We need a pair of hand hedge shears with handles the user can make longer. Our customers are home gardeners who clip tall hedges from the ground and don't want a second, long pair in the shed. With the handles short it has to pack into a 700 x 240 mm carton. Made long, it should reach at least 150 mm further, and stop at any length in between. They'll set it without tools, in gloves. After a twist or squeeze that a gloved hand can manage (call it 2.5 N m if it's a twist), a handle mustn't slip under 200 N along its length.

I want at least 150 mm of clipping edge, and it should also take the odd green stem up to 10 mm. Allow for 150 N at each hand, at any handle length, with nothing bent afterwards. Keep it under 1.5 kg, because people hold it at shoulder height. Leave at least 80 mm between the grips when the shears are shut, so gloved knuckles don't meet. It'll be used in wet hedges and put away damp, so water must be able to get out again.

Plan on 100,000 a year at a factory cost of no more than 9 euros each. We're a hand-tool maker with bench assembly. There's no welding on the line, and the tooling money covers one handle, not a left and a right.

# The design

**What a squeeze does to the tool**

The worst case is 150 N at each hand with the handles fully out. The middle of the grip is then about 500 mm behind the pivot, so each blade carries 150 × 0.50 = 75 N m. With the handles in, the lever is about 324 mm and the moment 49 N m.

A thick stem belongs close to the pivot. At 29 mm from it, 49 N m gives about 1.7 kN, or 22 N per mm² of a 10 mm stem. With the handles out the same stem can see 2.6 kN, and the pivot about 2.7 kN.

**Long reach from a 700 mm carton**

Fixed handles long enough for the reach make the tool about 750 mm long, which won't pack. So each handle is two steel tubes, one sliding in the other with 180 mm of travel. The shears are about 600 mm long with the handles in.

The inner tube is 25.4 × 1.2 mm and is fixed to the blade. The outer is 28.6 × 0.7 mm and carries the grip. A 1.2 mm wall on both outer tubes would add 0.2 kg and take the tool past 1.5 kg. Aluminium would save mass, but it costs more, and I estimate 270 MPa locally where the inner tube leaves the tang. Ordinary extruded tube yields near 200 MPa.

**Knuckles against carton width**

The handles start 30 mm either side of the centreline, and their splay settles both limits. At 5° the grips are only about 64 mm apart at their front ends. At 15° the tool is about 262 mm wide. I take 10°, which gives 99 mm and 207 mm.

The shanks are also cranked 12° out of the blades' plane. This puts the middle of the grip about 60 mm off that plane, so the hands clear the hedge when the blades lie flat on it.

**Blades from strip**

Forged blades would need more machining, which the 9 euros argues against. Both blades are stamped from 3.42 mm C45 strip, with shank and tang in one piece, so there is no joint between the edge and the tang. The press needs one thickness, rounded corners and generous bends; the inside bend radius is 8 mm. The blades are hardened to 45 to 55 HRC and coated. Their meeting faces are ground by 0.1 mm and the edges bevelled at 25°.

Each blade runs 214 mm from the pivot, which leaves about 175 mm of edge ahead of the notch. The notch is in the upper blade, 29 mm ahead of the pivot and 4.5 mm deep. Its steep front flank keeps a stem from sliding toward the tips. The lower blade's bevel starts further back, to meet the stem there.

From 60 mm out, each blade is set 0.6° toward the other, about 1.6 mm at the tip. Closing presses them flat, which keeps the edges touching where they cross.

The upper shank dives 25° and then comes back 13°, which brings it into the lower one's plane. A lug on each shank then meets the other edge to edge and stops the closing stroke.

**A pivot that keeps its setting**

If the bolt turned with the lower blade, its small head would rub on the upper one. Flats on the bolt's neck key it to the upper blade. The lower blade turns on the plain 8 mm shank and slides on a nylon washer. A wave washer takes up wear and a lock nut keeps the setting. At 2.7 kN the shank sees about 54 MPa in shear. The bolt is cold headed in boron steel, hardened and zinc plated.

**Holding any length by hand**

A spring button in a row of holes holds well, but only in steps. An outside clamp works at any length, but its lever catches in twigs. I put a twist lock inside the tubes.

An acetal plug in the inner tube's rear end has a 9 mm axle, 0.5 mm off centre. A split nylon ring on the axle carries a wide shoe. Two sprung tongues rub on the bore, so turning the grip drags the ring round. Free, the middle of the shoe clears the bore by 0.35 mm; at dead centre it would squeeze it by 0.6 mm. I expect a firm twist to wedge it after about 75°, with the outer tube sprung slightly oval. The remaining rise takes up part of the tolerance, creep and wear, but not yet all of it, as the check below shows.

The axle's slope is at most 0.5/4.5 = 0.11. With friction of about 0.2 between nylon and acetal, the ring stays where it is put.

**Two bearings that stay apart**

The outer tube runs on a nylon collar in its mouth and on the plug's flanges. At full reach the plug's rear two flanges are still 82 to 98 mm behind the collar, so 150 N at the grip puts about 430 N on the plug (150 × 238/82). A groove rolled into the outer tube leaves a bead inside. The bead clears the inner tube but catches the plug's front flange, so the handle can't come off. Going in, the collar meets the cap.

**Joining a flat tang to a round tube**

With no welding on the line, and a hardened tang that welding would soften, the joint is mechanical. A glass-filled nylon sleeve encloses the 19 mm tang and spreads the load of its edges over the tube's wall. A 4 mm spring pin goes through tube and tang. A polypropylene cap covers the pin and closes the tube.

**Made with one set of handle tools**

Every handle piece fits either side. The tubes are sawn from stock sizes and powder coated. The outer one is pre-galvanised, because the lock runs in its bore, which powder doesn't reach. Cap, sleeve, plug, ring and collar are injection moulded, with ribs and hollows in place of thick lumps. The grip is moulded EPDM, stretched and glued on. Washers, nut and spring pins are bought.

**Order of assembly**

1. Put the collar in the outer tube, and roll the lip and groove.
2. Clip the ring on the plug, dimple the inner tube onto the plug, and press in the sleeve.
3. Feed this stem into the outer tube from the rear. Press on the cap and try the lock.
4. Press the handle on the tang with the cam's offset facing inward, drive the pin through the cap's hole, and glue on the grip.
5. Cross the halves, fit bolt and washers, and tighten until the blades cut without binding.

**Check against the brief**

- Carton 700 × 240 mm: met, about 600 × 207 mm with the handles in.
- Extra reach of 150 mm, at any length between: met, 180 mm along each handle and about 177 mm on the overall length.
- Clipping edge 150 mm: met, about 175 mm.
- Green stems to 10 mm: to be tested; 1.7 kN is available with the handles in.
- 150 N at each hand: to be tested. I estimate 730 MPa at the blade's neck against 1,250, and 270 MPa in the inner tube against 355.
- Mass under 1.5 kg: met, 1.32 kg.
- 80 mm between grips: met, 99 mm at the closest point.
- 200 N after 2.5 N m: missed at the edges, and to be tested. I expect about 250 N from a typical lock. If bore, plug and ring are all at their loose limits, it may hold only about 130 N. A lock left tight for months may relax to about 175 N until it is twisted up again. Before release, the plug's axle needs more offset and the ring's shoe more grip, until a lock at its loose limits and a relaxed one each keep 200 N. The model doesn't have either change yet: it still shows the 0.5 mm offset and the shoe without the added grip.
- Set without tools, in gloves: no tools are needed, as turning the grip works the lock. Gloves aren't shown; locking and freeing are to be tried with wet ones.
- Water gets out: met by layout, through the bored plug and a 3 mm hole in the grip's end. Corrosion is to be tested, above all in the inner tube's bore, which has neither zinc nor powder.
- No welding, one handle's tooling: met, by pinned, pressed, crimped and glued joints and handle pieces that fit either side.
- 100,000 a year with bench assembly: not shown; the minutes per tool and the benches they take have to be worked out.
- 9 euros: not costed. Prices for the pieces and the bench time have to be added up before release. Stamped blades, stock steel tube and a single handle design serve it.

Weak spots still open: the collar wipes but doesn't seal, so grit can get in; if it jams the lock in trials, the collar needs a wiper lip. Oil in the outer tube could let the ring slip instead of wedging, so on an oily bore too the tongues must drag the ring round and the shoe's added grip must keep 200 N. The lower blade's punched hole has 0.3 mm of play on the bolt; the wave washer presses the blades together but can't take up this sideways play. If it spoils the cut, the hole must be made closer to the bolt's size.

design.py (build123d, millimetres) builds the pieces and their assembly, and ends with product, the parts list, where each made piece names the folder of its shop programs. Its other words: bodies: what moves as one, the first standing still; joins: how the copies of a body hold; joints: a tree, each at 0 in the pose drawn; after: joints that move first; holds_by: the pair that keeps a setting, or hand, or load; lifted: off the floor for this move; flexible: thin and springy; stops: copies that meet at the end of a range; couples: gears, screws, belts and cables; order: each copy with the way it comes from, and how far; show: about six seconds of the product at work; stands: false if it is held, hung or bolted down; set: formed after fitting; yearly: how many are made in a year; spec: the ratings, loads, sizes and flows of such a product; turn: leaves its place by turning.

FILE: design.py
"""Telescopic hedge shears: two stamped blades on one bolt, and two tubular handles with twist locks."""
from math import atan2, cos, degrees, pi, radians, sin, tan

from build123d import *


# Blades, in the flat: the pivot at the origin, the tip toward +y
UPPER, LOWER = 1, -1
T = 3.42  # 10 gauge strip
GROUND = 0.1  # taken off each shear face after hardening
BLADE_LEN, BACK_X, BACK_TURN = 214, 18, 148
EDGE_X, EDGE_R, EDGE_FROM, EDGE_SWEEP = 16, 1300, 36, 7.5
BEVEL, EDGE_STOCK = 25, 0.2
BEVEL_FROM = {UPPER: 20, LOWER: 12}  # the lower edge starts further back, to meet a stem in the notch
BOW_AT, BOW = 60, 0.6  # each blade is set toward the other by this angle, and is pressed flat when closed
NOTCH_Y, NOTCH_IN, NOTCH_R = 31.5, 7.3, 5  # where its flanks would meet
NOTCH_REAR, NOTCH_FRONT = 55, 20  # the steep front flank keeps a stem from sliding out
HEEL_Y, NECK_Y, SHOULDER_X, SHOULDER_Y, NOSE_X, NOSE_Y = 19, 21, 30, 34, 12, 188
WINDOW_X, WINDOW_FROM, WINDOW_TO, LUG_FROM, LUG_TO = 9, 36.5, 46, 51, 62
SOCKET_X, SOCKET_Y, SPLAY = 30, 65, 10  # where each handle starts, and how it leans out
CRANK, STEP, BEND_R, K = 12, 13, 8, 0.43
LOWER_CRANK_AT, UPPER_CRANK_AT = 25, 28
TANG_W, TANG_LEN, TANG_HOLE = 19, 100, 4.3
OPEN = 110  # the upper shank meets the lower blade's back

# Pivot
HEAD_AF, HEAD_H = 12, 5
NECK_D, NECK_AF, NECK_LEN, JOURNAL_TO, PIVOT_PLAY = 9.5, 8.04, 3, 8, 0.3
THREAD_D, PITCH, BOLT_LEN = 8, 1.25, 22  # M8
WASHER_D, WASHER_BORE, WASHER_T, WAVE_T, WAVE_GAP = 16, 8.4, 1.6, 0.5, 0.6
NUT_AF, NUT_HEX, NUT_H = 13, 6.8, 9.2

# Handles: z runs from the cap's face to the grip's end
PRESS, DRAFT, CRUSH_RIBS, CRUSH = 0.08, tan(radians(0.55)), 6, 0.15
OUTER_D, INNER_D = 28.575, 25.4
OUTER_WALL, INNER_WALL, OUTER_LEN, INNER_LEN = 0.7, 1.2, 299, 256
OUTER_BORE, INNER_BORE = OUTER_D - 2 * OUTER_WALL, INNER_D - 2 * INNER_WALL
CAP_D, CAP_LEN, CAP_WALL = 28.6, 17, 2
CAP_BORE, CAP_HOLE = 26.2, 5.5  # room for the spring pin's ends, and its way in from below
COLLAR_D, COLLAR_LEN = 29.2, 6.5
COLLAR_BORE, COLLAR_SPIGOT = 25.9, 9  # with room for the inner tube's coat
LIP, LIP_LEN = 0.2, 1.5  # the outer tube's mouth is rolled into the collar's neck
GROOVE_AT, GROOVE_W, GROOVE_DEPTH = 54, 3.4, 0.5
RIM, SLEEVE_HEAD, SLEEVE_FLOOR, RAIL_W = 1.5, 4, 4, 9
RIB, RIBS_FROM, RIB_PITCH, RIBS = 2.4, 15, 6, 14
PIN_D, PIN_LEN, PIN_WALL, PIN_AT = 4, 26, 0.8, 11.5  # ISO 8752, under the cap
DIMPLE_R, DIMPLE_DEPTH, DIMPLE_ROWS, DIMPLES = 4, 1, (8, 23), 4
LEFT_OUT, LEFT_TWIST, RIGHT_TWIST = 8, -10, 65

# Twist lock: turning the grip wedges the ring's shoe between cam and bore; the rest of the cam's rise takes up scatter and wear
SPIGOT_LEN, GUIDE_LEN, PLUG_WALL, FLANGE_D, FLANGE_T = 30, 28, 2.5, 26.9, 3.5
AXLE_D, AXLE_BORE, AXLE_LEN, THROW = 9, 3, 14.4, 0.5
LOCK_TURN, PAST_CENTRE, SQUEEZE = 170, 15, 0.6  # from stop to stop, and the squeeze that dead centre would give
WEDGED = 75  # a firm twist from the free stop, which springs the outer tube a little oval
STOP_FROM, STOP_TO = 8.6, 10.2  # the stop bar, from the axle's centre
RING_H, RING_WALL, RING_PLAY, RING_MOUTH, SHOE_R = 14, 1.6, 0.2, 132, 13.3
WEBS, WEB_SPAN, TONGUE_SPAN, DRAG, NUB_R, RAMP = 5, 140, 250, 0.3, 1, 2.5

# Grips
GRIP_AT, GRIP_LEN, GRIP_D, FLARE_D, SWELL, SWELL_LEN = 200, 126, 31, 36, 3, 116
GRIP_BORE = 28  # stretched and glued on the tube
RINGS_AT, VENT_D, DISH_D, DISH = (5.5, 9.5), 3, 22, 1
SLOTS, SLOTS_FROM, SLOT_PITCH, SLOT_W, SLOT_DEPTH = 27, 22, 2.9, 1.7, 1.8
PAD_ANGLE, PAD_SPAN = 52, 76
FLUTE_AT, FLUTE_LEN, FLUTE_R, FLUTE_DEPTH = 64, 62, 7, 0.6

INNER_AT, OUTER_AT = CAP_WALL + RIM, CAP_LEN + COLLAR_LEN
PLUG_AT = INNER_AT + INNER_LEN
CAM_AT = LOCK_TURN / 2 - PAST_CENTRE - 180  # the way that the plug's axle is off centre, from its stop bar
CAM = Rot(0, 0, CAM_AT) * Pos(THROW, 0)
STROKE = PLUG_AT - OUTER_AT - GROOVE_AT - GROOVE_W / 2 + 0.1  # until the plug's flange meets the bead
UP = (Align.CENTER, Align.CENTER, Align.MIN)


def allowance(angle):
    return radians(abs(angle)) * (BEND_R + K * T)


def bend(start, angle):
    """Where the strip goes behind a bend that starts so far behind the pivot; a positive angle is downward."""
    centre = -BEND_R if angle > 0 else T + BEND_R
    return Pos(0, -start, centre) * Rot(angle, 0, 0) * Pos(0, start + allowance(angle), -centre)


# The upper shank dives more steeply, then levels out in the lower one's plane, so that the stop lugs meet.
LEVEL = {UPPER: Pos(0, 0, -GROUND), LOWER: Pos(0, 0, GROUND - T)}
SHANKS = LEVEL[LOWER] * bend(LOWER_CRANK_AT, CRANK)
DIVE_AT = UPPER_CRANK_AT + allowance(CRANK + STEP)
OFFSET = (SHANKS.inverse() * LEVEL[UPPER] * bend(UPPER_CRANK_AT, CRANK + STEP) * bend(DIVE_AT, -STEP)).position
DIVE = OFFSET.Z / sin(radians(STEP))
STEP_GAIN = OFFSET.Y + DIVE * (1 - cos(radians(STEP)))
BENDS = {UPPER: [(UPPER_CRANK_AT, CRANK + STEP), (DIVE_AT + DIVE, -STEP)], LOWER: [(LOWER_CRANK_AT, CRANK)]}


def on_tang(side, along, out=0):
    """A point of the flat blank, along the handle's axis and outward from it."""
    p = Vector(out, -along).rotate(Axis.Z, SPLAY)
    return SOCKET_X + p.X, p.Y - SOCKET_Y - STEP_GAIN * (side == UPPER)


def outline(side):
    """The blank's corners (x, y, radius): up the edge's side from the tang's end, and down the back's side."""
    gain, half, sweep = STEP_GAIN * (side == UPPER), TANG_W / 2, radians(EDGE_SWEEP)
    knee = EDGE_FROM + EDGE_R * tan(sweep / 2)
    rear, front = (NOTCH_IN * tan(radians(flank)) for flank in (NOTCH_REAR, NOTCH_FRONT))
    notch = [(EDGE_X, NOTCH_Y - rear, 2), (EDGE_X - NOTCH_IN, NOTCH_Y, NOTCH_R), (EDGE_X, NOTCH_Y + front, T / 2)]
    edge = [(*on_tang(side, TANG_LEN, half - 1.5), 2), (*on_tang(side, TANG_LEN - 10, half), 20), (*on_tang(side, 1, half), 20),
            (SHOULDER_X, -SHOULDER_Y, 35), (BACK_X + 0.5, -NECK_Y, 12), (EDGE_X, 8, 60), *(notch if side == UPPER else []),
            (EDGE_X, knee, EDGE_R), (EDGE_X - (BLADE_LEN - knee) * tan(sweep), BLADE_LEN, 3)]
    back = [(-3.5, BLADE_LEN, 3), (-NOSE_X, NOSE_Y, 120), (-BACK_X, BACK_TURN, 100), (-BACK_X, -HEEL_Y, 10),
            (WINDOW_X, -WINDOW_FROM, 4.5), (WINDOW_X, -WINDOW_TO - gain, 4.5), (0, -LUG_FROM - gain, 4), (0, -LUG_TO - gain, 4),
            (*on_tang(side, -0.6, -half), 2), (*on_tang(side, TANG_LEN - 10, -half), 20), (*on_tang(side, TANG_LEN, 1.5 - half), 2)]
    return [[(side * x, y, r) for x, y, r in corners] for corners in (edge, back)]


def make_blade(side):
    corners = sum(outline(side), [])
    pin_x, pin_y = on_tang(side, PIN_AT)
    with BuildSketch() as blank:
        Polygon([c[:2] for c in corners[::side]], align=None)
        for x, y, radius in corners:
            fillet(blank.vertices().sort_by_distance((x, y, 0))[0], radius)
        with Locations((side * pin_x, pin_y)):
            Circle(TANG_HOLE / 2, mode=Mode.SUBTRACT)
    with BuildPart() as blade:
        place, front = Location(), -BLADE_LEN - 1
        for start, angle in BENDS[side] + [(BLADE_LEN, 0)]:
            with BuildSketch(Plane(place)):  # a flat stretch
                add(blank.sketch)
                with Locations((0, -(front + start) / 2)):
                    Rectangle(BLADE_LEN, start - front, mode=Mode.INTERSECT)
            extrude(amount=T)
            if angle:  # the bend behind it
                for turn in (angle * k / 4 for k in range(5)):
                    chord = blank.face().intersect(Edge.make_line(*[(x, -start - allowance(turn)) for x in (-99, 99)])).edge()
                    with BuildSketch(Plane(place * bend(start, turn) * Pos(chord.center()) * Pos(0, 0, T / 2) * Rot(90, 0, 0))):
                        Rectangle(chord.length, T)
                loft()
                place, front = place * bend(start, angle), start + allowance(angle)
        with BuildSketch():  # oblong in the upper blade, to key the bolt; round in the lower, which turns on it
            if side == UPPER:
                Circle((NECK_D + PIVOT_PLAY) / 2)
                Rectangle(2 * NECK_D, THREAD_D + PIVOT_PLAY, mode=Mode.INTERSECT)
            else:
                Circle((THREAD_D + PIVOT_PLAY) / 2)
        extrude(amount=T, mode=Mode.SUBTRACT)
        face = LEVEL[side].inverse()
        with BuildSketch(Plane(face * Pos(0, -UPPER_CRANK_AT))):  # the shear face is ground flat
            Rectangle(BLADE_LEN, 2 * BLADE_LEN, align=(Align.CENTER, Align.MIN))
        extrude(amount=-side * T, mode=Mode.SUBTRACT)
        # The bevel rises from the shear face and follows the edge's curve.
        centre = face * Pos(side * (EDGE_X - EDGE_R), EDGE_FROM) * Rot(0, 90 - 90 * side, 0)
        lead = degrees((EDGE_FROM - BEVEL_FROM[side]) / EDGE_R)
        toe, run = EDGE_R - EDGE_STOCK, 1 / tan(radians(BEVEL))
        with BuildSketch(Plane(centre * Rot(0, 0, -lead) * Rot(90, 0, 0))):
            Polygon((toe + run, -1), (toe + run, T + 1), (toe - (T + 1) * run, T + 1), align=None)
        revolve(axis=Axis.Z.located(centre), revolution_arc=lead + EDGE_SWEEP + 1, mode=Mode.SUBTRACT)
    return blade.part


def make_upper_blade():
    return make_blade(UPPER)


def make_lower_blade():
    return make_blade(LOWER)


def turned(*profile):
    """Revolves a profile of (radius, z) about z."""
    with BuildPart(mode=Mode.PRIVATE) as body:
        with BuildSketch(Plane.XZ):
            Polygon(*profile, align=None)
        revolve(axis=Axis.Z)
    return body.part


def make_pivot_bolt():
    crown = HEAD_AF / 2 / cos(pi / 6) - 0.1
    with BuildPart() as bolt:
        add(turned((0, -BOLT_LEN), (THREAD_D / 2 - 0.8, -BOLT_LEN), (THREAD_D / 2, 0.8 - BOLT_LEN), (THREAD_D / 2, -NECK_LEN),
                   (NECK_D / 2, -NECK_LEN), (NECK_D / 2, 0), (crown, 0), (crown, HEAD_H - 0.7), (HEAD_AF / 2 - 0.4, HEAD_H), (0, HEAD_H)))
        with BuildSketch():
            Circle(HEAD_AF)
            RegularPolygon(HEAD_AF / 2, 6, major_radius=False, mode=Mode.SUBTRACT)
        extrude(amount=HEAD_H, mode=Mode.SUBTRACT)
        with BuildSketch(Plane.XY.offset(-NECK_LEN)):  # two flats key it to the upper blade, so nothing rubs under the head
            Circle(NECK_D)
            Rectangle(3 * NECK_D, NECK_AF, mode=Mode.SUBTRACT)
        extrude(amount=NECK_LEN, mode=Mode.SUBTRACT)
    return bolt.part


def make_washer(thickness=WASHER_T):
    with BuildPart() as washer:
        Cylinder(WASHER_D / 2, thickness, align=UP)
        Hole(WASHER_BORE / 2)
    return washer.part


def make_lock_nut():
    with BuildPart() as nut:
        with BuildSketch():
            RegularPolygon(NUT_AF / 2, 6, major_radius=False)
        extrude(amount=NUT_HEX)
        add(turned((0, 0), (6.5, 0), (7.6, 0.9), (7.6, NUT_HEX - 0.9), (6.5, NUT_HEX), (0, NUT_HEX)), mode=Mode.INTERSECT)
        add(turned((0, NUT_HEX), (6.1, NUT_HEX), (6.1, NUT_H - 0.9), (5.2, NUT_H), (0, NUT_H)))
        Hole(THREAD_D / 2)
    return nut.part


def make_cap():
    """Closes the inner tube round the tang, covers the spring pin, and stops the collar."""
    with BuildPart() as cap:
        Cone(CAP_D / 2 - CAP_LEN * DRAFT, CAP_D / 2, CAP_LEN, align=UP)
        fillet(cap.edges().sort_by(Axis.Z)[0], CAP_WALL)
        with Locations((0, 0, CAP_WALL)):
            Cone(CAP_BORE / 2, CAP_BORE / 2 + CAP_LEN * DRAFT, CAP_LEN, align=UP, mode=Mode.SUBTRACT)
        fillet(cap.edges(Select.LAST).sort_by(Axis.Z)[0], 0.5)
        crest, root = INNER_D / 2 - CRUSH, CAP_BORE / 2 + 0.4
        for k in range(CRUSH_RIBS):  # pointed crush ribs, with a lead-in, grip the tube
            for z, r, half in ((CAP_WALL, crest, 0.9), (CAP_LEN - 5, crest, 0.6), (CAP_LEN - 2, root - 0.2, 0.2)):
                with BuildSketch(Plane.XY.offset(z).rotated((0, 0, 360 * k / CRUSH_RIBS))):
                    Polygon((r, 0), (root, -half), (root, half), align=None)
            loft(ruled=True)
        with BuildSketch():
            RectangleRounded(TANG_W + 0.4, T + 0.4, 0.3)
        extrude(amount=CAP_WALL, mode=Mode.SUBTRACT)
        with BuildSketch(Plane.XZ):
            with Locations((0, PIN_AT)):
                Circle(CAP_HOLE / 2)
        extrude(amount=CAP_D / 2, mode=Mode.SUBTRACT)
    return cap.part


def sleeve_ribs():
    """The place and side of each half disc: they lie over and under the tang in turn."""
    return [(RIBS_FROM + k * RIB_PITCH, (UPPER, LOWER)[k % 2]) for k in range(RIBS)]


def make_sleeve():
    """Encloses the tang: two rails spread the load of its edges over the tube's wall, and half discs keep the tube round.
    The rim seats on the tube and the tang on the floor, which brings the pin's holes in line."""
    radius, half, floor = (INNER_BORE + PRESS) / 2, (TANG_W - PRESS) / 2, TANG_LEN - CAP_WALL
    end = floor + SLEEVE_FLOOR
    rib = [(0, -RIB / 2), (radius + 0.5, 0.2 - RIB / 2), (radius + 0.5, -0.2), (radius - 0.7, RIB / 2 - 0.2), (0, RIB / 2)]
    with BuildPart() as sleeve:
        with BuildSketch():  # the rails
            with Locations((half, 0)):
                Polygon((0, T / 2), (0, -T / 2), (0.1, -RAIL_W / 2), (4, -RAIL_W / 2), (4, RAIL_W / 2), (0.1, RAIL_W / 2), align=None)
            mirror(about=Plane.YZ)
        extrude(amount=end)
        with BuildSketch(Plane.YZ):  # head, half discs with a lead-in, and floor
            Polygon((-INNER_D, 0), (INNER_D, 0), (INNER_D, SLEEVE_HEAD - 0.4), (0, SLEEVE_HEAD), (-INNER_D, SLEEVE_HEAD - 0.4), align=None)
            for z, side in sleeve_ribs():
                with Locations((0, z)):
                    Polygon([(side * y, dz) for y, dz in rib][::side], align=None)
            with Locations((0, floor + SLEEVE_FLOOR / 2)):
                Rectangle(6, SLEEVE_FLOOR)
        extrude(amount=INNER_D / 2, both=True)
        add(turned((0, 0), (radius + 0.3, 0), (INNER_D / 2 - 0.3, RIM - 0.5), (INNER_D / 2 - 0.3, RIM), (radius, RIM),
                   (radius, floor - 2), (radius - 0.6, end), (0, end)), mode=Mode.INTERSECT)
        with BuildSketch(Plane.XZ):  # a ramped crush rib on each rail takes up the scatter of the tube's bore
            crest = INNER_BORE / 2 + CRUSH
            Polygon((radius - 0.5, RIM), (crest, RIM), (crest, floor - 6), (radius - 0.5, floor), align=None)
            mirror(about=Plane.YZ)
        extrude(amount=0.3, both=True)
        Box(2 * half, T - PRESS, floor, align=UP, mode=Mode.SUBTRACT)
    return sleeve.part


def make_spring_pin():
    """As fitted, with its slot all but shut."""
    r, end, bore = PIN_D / 2, PIN_LEN / 2, PIN_D / 2 - PIN_WALL
    with BuildPart() as pin:
        add(turned((bore, -end), (r - 0.3, -end), (r, 0.7 - end), (r, end - 0.7), (r - 0.3, end), (bore, end)))
        Box(0.3, PIN_D, PIN_LEN, align=(Align.CENTER, Align.MIN, Align.CENTER), mode=Mode.SUBTRACT)
    return pin.part


def dimples():
    """The centres of the dimpling punches, about the plug's origin."""
    return [Rot(0, 0, 360 * (k + 0.5) / DIMPLES) * Pos(INNER_D / 2 + DIMPLE_R - DIMPLE_DEPTH, 0, -z) for k in range(DIMPLES) for z in DIMPLE_ROWS]


def make_inner_tube(dimpled=True):
    """Pinned to the tang at the front, dimpled into the cam plug at the rear."""
    punches = [Pos(0, 0, INNER_LEN) * Rot(0, 0, -CAM_AT) * punch for punch in dimples()]
    with BuildPart() as tube:
        Cylinder(INNER_D / 2, INNER_LEN, align=UP)
        with BuildPart(mode=Mode.SUBTRACT):
            Cylinder(INNER_BORE / 2, INNER_LEN, align=UP)
            if dimpled:
                with Locations(punches):
                    Sphere(DIMPLE_R + INNER_WALL, mode=Mode.SUBTRACT)
        if dimpled:
            with Locations(punches):
                Sphere(DIMPLE_R, mode=Mode.SUBTRACT)
        with Locations(Plane.XZ * Pos(0, PIN_AT - INNER_AT)):
            Cylinder(PIN_D / 2, PIN_LEN, mode=Mode.SUBTRACT)
    return tube.part


def make_outer_tube(rolled=True):
    """Its rolled lip holds the collar; the groove leaves a bead inside, which stops the cam plug at full reach."""
    lip = LIP * rolled
    with BuildPart() as tube:
        with BuildSketch(Plane.XZ):
            with BuildLine():
                for r in (OUTER_D / 2, OUTER_BORE / 2):
                    a, b = (r, GROOVE_AT - GROOVE_W / 2), (r, GROOVE_AT + GROOVE_W / 2)
                    Polyline((r - lip, 0), (r, LIP_LEN), a)
                    ThreePointArc(a, (r - GROOVE_DEPTH, GROOVE_AT), b) if rolled else Line(a, b)
                    Line(b, (r, OUTER_LEN))
                for z, inward in ((0, lip), (OUTER_LEN, 0)):
                    Line((OUTER_BORE / 2 - inward, z), (OUTER_D / 2 - inward, z))
            make_face()
            if rolled:
                for r, radius in ((OUTER_D / 2, 0.5 + OUTER_WALL), (OUTER_BORE / 2, 0.5)):
                    fillet([v for v in vertices() if abs(v.X - r) < 0.01 and abs(v.Y - GROOVE_AT) < GROOVE_W], radius)
        revolve(axis=Axis.Z)
    return tube.part


def make_collar():
    """The outer tube's front bearing on the inner tube, tightest just inside the steel; a neck all round takes the tube's lip."""
    bore, seat, waist, end = COLLAR_BORE / 2, OUTER_BORE / 2, COLLAR_LEN + LIP_LEN, COLLAR_LEN + COLLAR_SPIGOT
    with BuildPart() as collar:
        add(turned((bore + waist * DRAFT, 0), (COLLAR_D / 2 - 0.15, 0), (COLLAR_D / 2, COLLAR_LEN), (seat - LIP, COLLAR_LEN), (seat, waist),
                   (seat, end - 1), (seat - 0.15, end), (bore + (end - waist) * DRAFT, end), (bore, waist)))
        fillet(collar.edges().group_by(Axis.Z)[0].sort_by(SortBy.RADIUS)[-1], 0.6)
    return collar.part


def plug_hollow():
    """What the side core leaves hollow in the plug; it runs right through, and drains the inner tube."""
    cup, floor, axle = INNER_BORE / 2 - PLUG_WALL, GUIDE_LEN - FLANGE_T, AXLE_LEN + 2 * FLANGE_T
    narrow = cup - (SPIGOT_LEN + floor) * DRAFT
    with BuildPart() as hollow:
        add(turned((0, -SPIGOT_LEN), (cup + 0.3, -SPIGOT_LEN), (narrow + 0.3, floor - 1), (narrow - 0.7, floor), (0, floor)))
        with Locations(CAM * Pos(0, 0, floor)):
            Cone(AXLE_BORE / 2 + axle * DRAFT, AXLE_BORE / 2, axle, align=UP)
    return hollow.part


def make_cam_plug():
    """A spigot for the inner tube, a guide that is the outer tube's rear bearing, and an off-centre axle between two flanges."""
    spigot, flange, rear = (INNER_BORE + PRESS) / 2, FLANGE_D / 2, GUIDE_LEN + AXLE_LEN
    seat, draft = AXLE_D / 2 + THROW + 1.2, 0.2
    with BuildPart() as plug:
        add(turned((0, -SPIGOT_LEN), (spigot - 0.5, -SPIGOT_LEN), (spigot, 1.5 - SPIGOT_LEN), (spigot, GUIDE_LEN - 1), (0, GUIDE_LEN - 1)))
        # The flanges bear on the bore opposite the ring's shoe, so that the locked tubes are in line.
        with Locations(Rot(0, 0, CAM_AT) * Pos(flange - OUTER_BORE / 2, 0)):
            add(turned((0, 0), (flange, 0), (flange, FLANGE_T - draft), (0, FLANGE_T + draft)))
            add(turned((0, GUIDE_LEN - FLANGE_T - draft), (flange, GUIDE_LEN - FLANGE_T + draft), (flange, GUIDE_LEN - draft),
                       (seat, GUIDE_LEN), (0, GUIDE_LEN)))
            add(turned((0, rear), (seat, rear), (flange, rear + draft), (flange, rear + FLANGE_T - 0.7),
                       (flange - 0.4, rear + FLANGE_T - 0.3), (0, rear + FLANGE_T)))
        # A bar ties the flanges together; the ring's outer webs meet its edges when free, and when a worn lock has passed dead centre.
        edge = [Vector(r, -RING_WALL / 2).rotate(Axis.Z, 180 - (WEB_SPAN + LOCK_TURN) / 2) for r in (STOP_FROM, STOP_TO)]
        with BuildSketch(Plane.XY.offset(GUIDE_LEN - draft)):
            with Locations(CAM.position):
                Circle(AXLE_D / 2)
                Polygon((edge[0].X - 0.1, 0), *[(p.X, -p.Y) for p in edge], (STOP_TO, 0), *[(p.X, p.Y) for p in edge[::-1]], align=None)
        extrude(amount=AXLE_LEN + 2 * draft)
        fillet([e for e in plug.edges().filter_by(GeomType.CIRCLE) if abs(e.radius - AXLE_D / 2) < 0.01], 0.5)
        add(plug_hollow(), mode=Mode.SUBTRACT)
        with Locations(dimples()):
            Sphere(DIMPLE_R + INNER_WALL, mode=Mode.SUBTRACT)
    return plug.part


def sector(start, end, reach=OUTER_D):
    """The corners of a wedge about the origin, between two angles."""
    return [(0, 0), *[tuple(Vector(reach, 0).rotate(Axis.Z, start + (end - start) * k / 3))[:2] for k in range(4)]]

def make_cam_ring():
    """A split hub that clips on the axle, and a shoe on five webs whose ends spring across the bore. It works either way up."""
    shift, hub, nub = OUTER_BORE / 2 + SQUEEZE - THROW - SHOE_R, (AXLE_D + RING_PLAY) / 2, OUTER_BORE / 2 + DRAG
    with BuildPart() as ring:
        with BuildSketch():
            with Locations((shift, 0)):
                Circle(SHOE_R)
            Circle(SHOE_R + shift - RING_WALL, mode=Mode.SUBTRACT)
            Polygon(sector(-TONGUE_SPAN / 2, TONGUE_SPAN / 2), align=None, mode=Mode.INTERSECT)
            with PolarLocations(nub - NUB_R, 2, -TONGUE_SPAN / 2, TONGUE_SPAN, endpoint=True):
                Circle(NUB_R)
            with PolarLocations(hub, WEBS, -WEB_SPAN / 2, WEB_SPAN, endpoint=True):
                Rectangle(SHOE_R - hub - RING_WALL / 2, RING_WALL, align=(Align.MIN, Align.CENTER))
            Circle(hub + RING_WALL)
            fillet([v for v in vertices() if v.X > 0 and hub < Vector(v).length < SHOE_R - RING_WALL / 2], 0.5)
            with PolarLocations(SHOE_R + shift + 0.4, 3, -WEB_SPAN * 3 / 8, WEB_SPAN * 3 / 4, endpoint=True):
                Circle(0.8, mode=Mode.SUBTRACT)  # flutes let water out from under the shoe; the gate's scar lies in the middle one
            with Locations((-RING_PLAY / 2, 0)):  # the hub bears on the axle behind the shoe
                Circle(hub, mode=Mode.SUBTRACT)
            Polygon(sector(180 - RING_MOUTH / 2, 180 + RING_MOUTH / 2, hub + 2 * RING_WALL), align=None, mode=Mode.SUBTRACT)
        extrude(amount=RING_H)
        lead = FLANGE_D / 2 - THROW  # ramps at both ends lead shoe and nubs into the tube, and the hub clears the axle's fillets
        add(turned((0, 1), (hub - 1, 1.4), (hub + 0.4, 0), (lead, 0), (nub + 0.1, RAMP), (nub + 0.1, RING_H - RAMP), (lead, RING_H),
                   (hub + 0.4, RING_H), (hub - 1, RING_H - 1.4), (0, RING_H - 1)), mode=Mode.INTERSECT)
    return ring.part


def grip_radii(z):
    """Half the grip's width and height: it swells sideways for the hand and flares at its end."""
    r = GRIP_D / 2 + (FLARE_D - GRIP_D) / 2 * (z / GRIP_LEN) ** 5
    return r + SWELL * sin(pi * min(z / SWELL_LEN, 1)) ** 2.5, r


def on_grip(z, angle, depth):
    a, b = grip_radii(z)
    return (a - depth) * sin(radians(angle)), (b - depth) * cos(radians(angle))


def make_grip():
    floor = OUTER_AT + OUTER_LEN - GRIP_AT
    with BuildPart() as grip:
        for z in (GRIP_LEN * k / 12 for k in range(13)):
            with BuildSketch(Plane.XY.offset(z)):
                Ellipse(*grip_radii(z))
        loft()
        fillet(grip.edges().sort_by(Axis.Z)[-1], 3)
        fillet(grip.edges().sort_by(Axis.Z)[0], 0.6)
        Cylinder(GRIP_BORE / 2, floor, align=UP, mode=Mode.SUBTRACT)
        add(turned((0, GRIP_LEN - DISH), (DISH_D / 2 - 2 * DISH, GRIP_LEN - DISH), (DISH_D / 2, GRIP_LEN), (0, GRIP_LEN)), mode=Mode.SUBTRACT)
        Hole(VENT_D / 2)
        for z in RINGS_AT:
            with Locations((0, 0, z)):
                Torus(GRIP_D / 2 + 0.1, 0.5, mode=Mode.SUBTRACT)
        for k in range(SLOTS):  # two ribbed pads, widest in the middle
            z, full = SLOTS_FROM + k * SLOT_PITCH, sin(pi * (k + 3) / (SLOTS + 5))
            half, depth = PAD_SPAN / 2 * full ** 0.45, SLOT_DEPTH * full ** 0.8
            with BuildSketch(Plane.XY.offset(z - SLOT_W / 2)):
                with BuildLine():
                    a, b = on_grip(z, PAD_ANGLE - half, -0.1), on_grip(z, PAD_ANGLE + half, -0.1)
                    ThreePointArc(a, on_grip(z, PAD_ANGLE, depth), b)
                    ThreePointArc(a, on_grip(z, PAD_ANGLE, -3), b)
                make_face()
                mirror(about=Plane.YZ)
        extrude(amount=SLOT_W, dir=(0, 0, 1), mode=Mode.SUBTRACT)
        axis = GRIP_D / 2 + FLUTE_R - FLUTE_DEPTH
        ends = (FLUTE_AT - FLUTE_LEN / 2, FLUTE_AT + FLUTE_LEN / 2)
        with BuildSketch(Plane.XZ):  # a flute between the pads
            with BuildLine():
                a, b = [(axis - grip_radii(z)[1] - 0.05, z) for z in ends]
                ThreePointArc(a, (FLUTE_R, FLUTE_AT), b)
                Polyline(a, (0, ends[0]), (0, ends[1]), b)
            make_face()
        flute = revolve(axis=Axis.Z, mode=Mode.PRIVATE)
        with Locations((0, axis), (0, -axis)):
            add(flute, mode=Mode.SUBTRACT)
    return grip.part


def socket(side):
    return SHANKS * Pos(side * SOCKET_X, -SOCKET_Y, T / 2) * Rot(0, 0, side * SPLAY) * Rot(90, 0, 0)


FOOT = (socket(LOWER) * Pos(0, 0.25 - FLARE_D / 2, LEFT_OUT + GRIP_AT + GRIP_LEN - 2.5)).position
TOE = Vector(0, BLADE_LEN - 1, GROUND - T)
TILT = -degrees(atan2(TOE.Z - FOOT.Z, TOE.Y - FOOT.Y))
HEAD = Pos(0, 0, -TOE.rotate(Axis.X, TILT).Z) * Rot(TILT, 0, 0)
UNDER = HEAD * LEVEL[LOWER] * Rot(180, 0, 0)
LEFT, RIGHT = HANDLES = [HEAD * socket(LOWER), HEAD * socket(UPPER)]
SLIDERS = [LEFT * Pos(0, 0, LEFT_OUT) * Rot(0, 0, LEFT_TWIST), RIGHT * Rot(0, 0, RIGHT_TWIST)]
# Both cams face inward, so that a cut presses the plugs' flanges harder on the side where they already bear.
STEMS = [LEFT, RIGHT * Rot(0, 0, 180)]
PLUGS = [s * Pos(0, 0, PLUG_AT) * Rot(0, 0, -CAM_AT) for s in STEMS]
CAMS = [p * CAM * Pos(0, 0, GUIDE_LEN + (AXLE_LEN - RING_H) / 2) * Rot(0, 0, PAST_CENTRE - LOCK_TURN + WEDGED) for p in PLUGS]

if __name__ == "__main__":
    cap, sleeve, pin, inner, plug = make_cap(), make_sleeve(), make_spring_pin(), make_inner_tube(), make_cam_plug()
    ring, collar, outer, grip = make_cam_ring(), make_collar(), make_outer_tube(), make_grip()
    assembly = Compound(children=[
        HEAD * LEVEL[LOWER] * make_lower_blade(),  # Lower blade-1
        HEAD * LEVEL[UPPER] * make_upper_blade(),  # Upper blade-1
        HEAD * Pos(0, 0, T - GROUND) * make_pivot_bolt(),  # Pivot bolt-1
        UNDER * make_washer(),  # Thrust washer-1
        UNDER * Pos(0, 0, WASHER_T) * make_washer(),  # Washer-1
        UNDER * Pos(0, 0, 2 * WASHER_T) * make_washer(WAVE_T),  # Wave washer-1
        UNDER * Pos(0, 0, 2 * WASHER_T + WAVE_GAP) * make_lock_nut(),  # Lock nut-1
        *[h * cap for h in HANDLES],  # Cap
        *[h * Pos(0, 0, CAP_WALL) * sleeve for h in HANDLES],  # Sleeve
        *[h * Pos(0, 0, PIN_AT) * Rot(-90, 0, 0) * pin for h in HANDLES],  # Spring pin
        *[s * Pos(0, 0, INNER_AT) * inner for s in STEMS],  # Inner tube
        *[p * plug for p in PLUGS],  # Cam plug
        *[c * ring for c in CAMS],  # Cam ring
        *[s * Pos(0, 0, CAP_LEN) * collar for s in SLIDERS],  # Collar
        *[s * Pos(0, 0, OUTER_AT) * outer for s in SLIDERS],  # Outer tube
        *[s * Pos(0, 0, GRIP_AT) * grip for s in SLIDERS],  # Grip
    ])


def spot(place, *local):
    return list((place * Pos(*local)).position)


def way(place, *local):
    return list(Vector(spot(place, *local)) - place.position)


def fixed(n):
    return [f"{name}-{n}" for name in ("Cap", "Sleeve", "Spring pin", "Inner tube", "Cam plug")]


def handle_steps(n):
    """Builds and tries handle n apart, presses it on its blade's tang in a nest that locates the tube by its hole, and pins it."""
    h = HANDLES[n - 1]
    front, rear = way(h, 0, 0, -1), way(h, 0, 0, 1)
    return [{"group": f"telescope {n}", "steps": [
                {"put": [f"Collar-{n}"]},
                {"put": [f"Outer tube-{n}"], "from": rear, "travel": 20},
                {"group": f"stem {n}", "steps": [
                    {"put": [f"Cam plug-{n}"]},
                    {"put": [f"Cam ring-{n}"], "from": way(CAMS[n - 1], 1, 0, 0), "travel": 30},
                    {"put": [f"Inner tube-{n}"], "from": front, "travel": 40},
                    {"put": [f"Sleeve-{n}"], "from": front, "travel": 110}]},
                {"put": [f"@stem {n}"], "from": rear, "travel": 330},
                {"put": [f"Cap-{n}"], "from": front, "travel": 25}]},
            {"put": [f"@telescope {n}"], "from": rear, "travel": 110},
            {"put": [f"Spring pin-{n}"], "from": way(h, 0, -1, 0), "travel": 35},
            {"put": [f"Grip-{n}"], "from": rear, "travel": 130}]


SIDES = [(1, "left", "lower half", LEFT_OUT), (2, "right", "upper half", 0)]
UNDER_BLADES = ["Thrust washer-1", "Washer-1", "Wave washer-1", "Lock nut-1"]
ABOVE, BELOW = way(HEAD, 0, 0, 1), way(HEAD, 0, 0, -1)
BLUE, BLACK, BLADE = "#0560e8 paint", "#2c2c2f plastic", "#5c5d60 paint"
TWIST = [-WEDGED, LOCK_TURN - WEDGED]
FREE = {f"{side} handle.turn": -WEDGED for _, side, _, _ in SIDES}

product = {
    "name": "Telescopic hedge shears",
    "yearly": 100000,
    "pieces": {
        "Lower blade": {"folder": "lower_blade", "material": "steel C45", "finish": BLADE},
        "Upper blade": {"folder": "upper_blade", "material": "steel C45", "finish": BLADE},
        "Pivot bolt": {"folder": "pivot_bolt", "material": "bolt steel 23MnB4", "finish": "zinc steel",
                       "threads": [{"male": True, "d": THREAD_D, "pitch": PITCH, "from": [0, 0, -BOLT_LEN], "to": [0, 0, -JOURNAL_TO]}]},
        "Thrust washer": {"bought": "NYLON M8"},
        "Washer": {"bought": "ISO7089 M8"},
        "Wave washer": {"bought": "DIN137 M8"},
        "Lock nut": {"bought": "ISO7040 M8"},
        "Cap": {"folder": "cap", "material": "PP", "finish": BLACK},
        "Sleeve": {"folder": "sleeve", "material": "PA6-GF30", "finish": BLACK},
        "Spring pin": {"bought": "slotted spring pin ISO 8752 4 x 26", "material": "spring steel", "finish": "zinc steel", "grams": 1.5},
        "Inner tube": {"folder": "inner_tube", "material": "structural steel S355", "finish": BLUE, "set": True},
        "Cam plug": {"folder": "cam_plug", "material": "acetal (POM)", "finish": "white plastic"},
        "Cam ring": {"folder": "cam_ring", "material": "PA6", "finish": "white plastic", "flexible": True},
        "Collar": {"folder": "collar", "material": "PA6", "finish": BLACK},
        "Outer tube": {"folder": "outer_tube", "material": "structural steel S355", "finish": BLUE, "set": True},
        "Grip": {"folder": "grip", "material": "rubber EPDM", "finish": "black rubber"},
    },
    "bodies": {
        "lower half": ["Lower blade-1", *fixed(1)],
        "upper half": ["Upper blade-1", "Pivot bolt-1", *UNDER_BLADES, *fixed(2)],
        **{f"{side} handle": [f"Outer tube-{n}", f"Collar-{n}", f"Grip-{n}"] for n, side, _, _ in SIDES},
        **{f"{side} cam": [f"Cam ring-{n}"] for n, side, _, _ in SIDES},
    },
    "joins": [[f"{a}-{n}", f"{b}-{n}", how] for n in (1, 2) for a, b, how in [
        ("Cap", "Inner tube", "press"), ("Sleeve", "Inner tube", "press"), ("Spring pin", "Inner tube", "press"),
        ("Inner tube", "Cam plug", "crimp"), ("Outer tube", "Collar", "crimp"), ("Grip", "Outer tube", "glue")]]
             + [["Lower blade-1", "Sleeve-1", "press"], ["Upper blade-1", "Sleeve-2", "press"]],
    "joints": [
        {"name": "pivot", "type": "hinge", "on": "lower half", "moves": "upper half", "at": spot(HEAD, 0, 0, 0), "axis": ABOVE,
         "range": [0, OPEN], "holds_by": "hand", "lifted": True},
        *[{"name": f"{side} handle", "type": "turn-slide", "on": half, "moves": f"{side} handle", "at": spot(HANDLES[n - 1], 0, 0, PLUG_AT),
           "axis": way(HANDLES[n - 1], 0, 0, 1), "range": {"slide": [-out, STROKE - out], "turn": TWIST},
           "after": {f"{side} handle.turn": -WEDGED}, "holds_by": [f"Cam ring-{n}", f"Outer tube-{n}"], "lifted": True} for n, side, half, out in SIDES],
        *[{"name": f"{side} cam", "type": "hinge", "on": half, "moves": f"{side} cam", "at": spot(CAMS[n - 1], 0, 0, 0),
           "axis": way(CAMS[n - 1], 0, 0, 1), "range": TWIST} for n, side, half, _ in SIDES],
    ],
    "couples": [{"follows": f"{side} cam", "drive": f"{side} handle.turn", "ratio": 1, "between": [f"Cam ring-{n}", f"Outer tube-{n}"], "friction": True}
                for n, side, _, _ in SIDES],
    "stops": [
        *[{"joint": "pivot", "at": at, "between": ["Upper blade-1", "Lower blade-1"]} for at in (0, OPEN)],
        *[stop for n, side, _, out in SIDES for stop in (
            {"joint": f"{side} handle.slide", "at": -out, "between": [f"Collar-{n}", f"Cap-{n}"]},
            {"joint": f"{side} handle.slide", "at": STROKE - out, "between": [f"Outer tube-{n}", f"Cam plug-{n}"]},
            *[{"joint": f"{side} cam", "at": at, "between": [f"Cam ring-{n}", f"Cam plug-{n}"]} for at in TWIST])],
    ],
    "order": [
        {"put": ["Lower blade-1"]}, *handle_steps(1),
        {"group": "upper half", "steps": [{"put": ["Upper blade-1"]}, *handle_steps(2)]},
        {"put": ["@upper half"], "from": ABOVE, "travel": 40},
        {"put": ["Pivot bolt-1"], "from": ABOVE, "travel": 30},
        *[{"put": [copy], "from": BELOW, "travel": 25} for copy in UNDER_BLADES],
    ],
    "show": [
        {"move": {"pivot": 60}, "seconds": 0.8}, {"move": {"pivot": 0}, "seconds": 0.5},
        {"move": FREE, "seconds": 0.5},
        {"move": {f"{side} handle.slide": STROKE - out for _, side, _, out in SIDES}, "seconds": 1.2},
        {"move": dict.fromkeys(FREE, 0), "seconds": 0.5},
        {"move": {"pivot": 45}, "seconds": 0.7}, {"move": {"pivot": 0}, "seconds": 0.5},
        {"move": {"pivot": 45}, "seconds": 0.7}, {"move": {"pivot": 0}, "seconds": 0.5},
    ],
    "stands": False,  # held in both hands
    "spec": {"grams": 1320, "loads": [{"joint": "pivot", "newtons": 150}, {"on": "Grip-1", "newtons": 200, "way": way(LEFT, 0, 0, 1)}]},
}
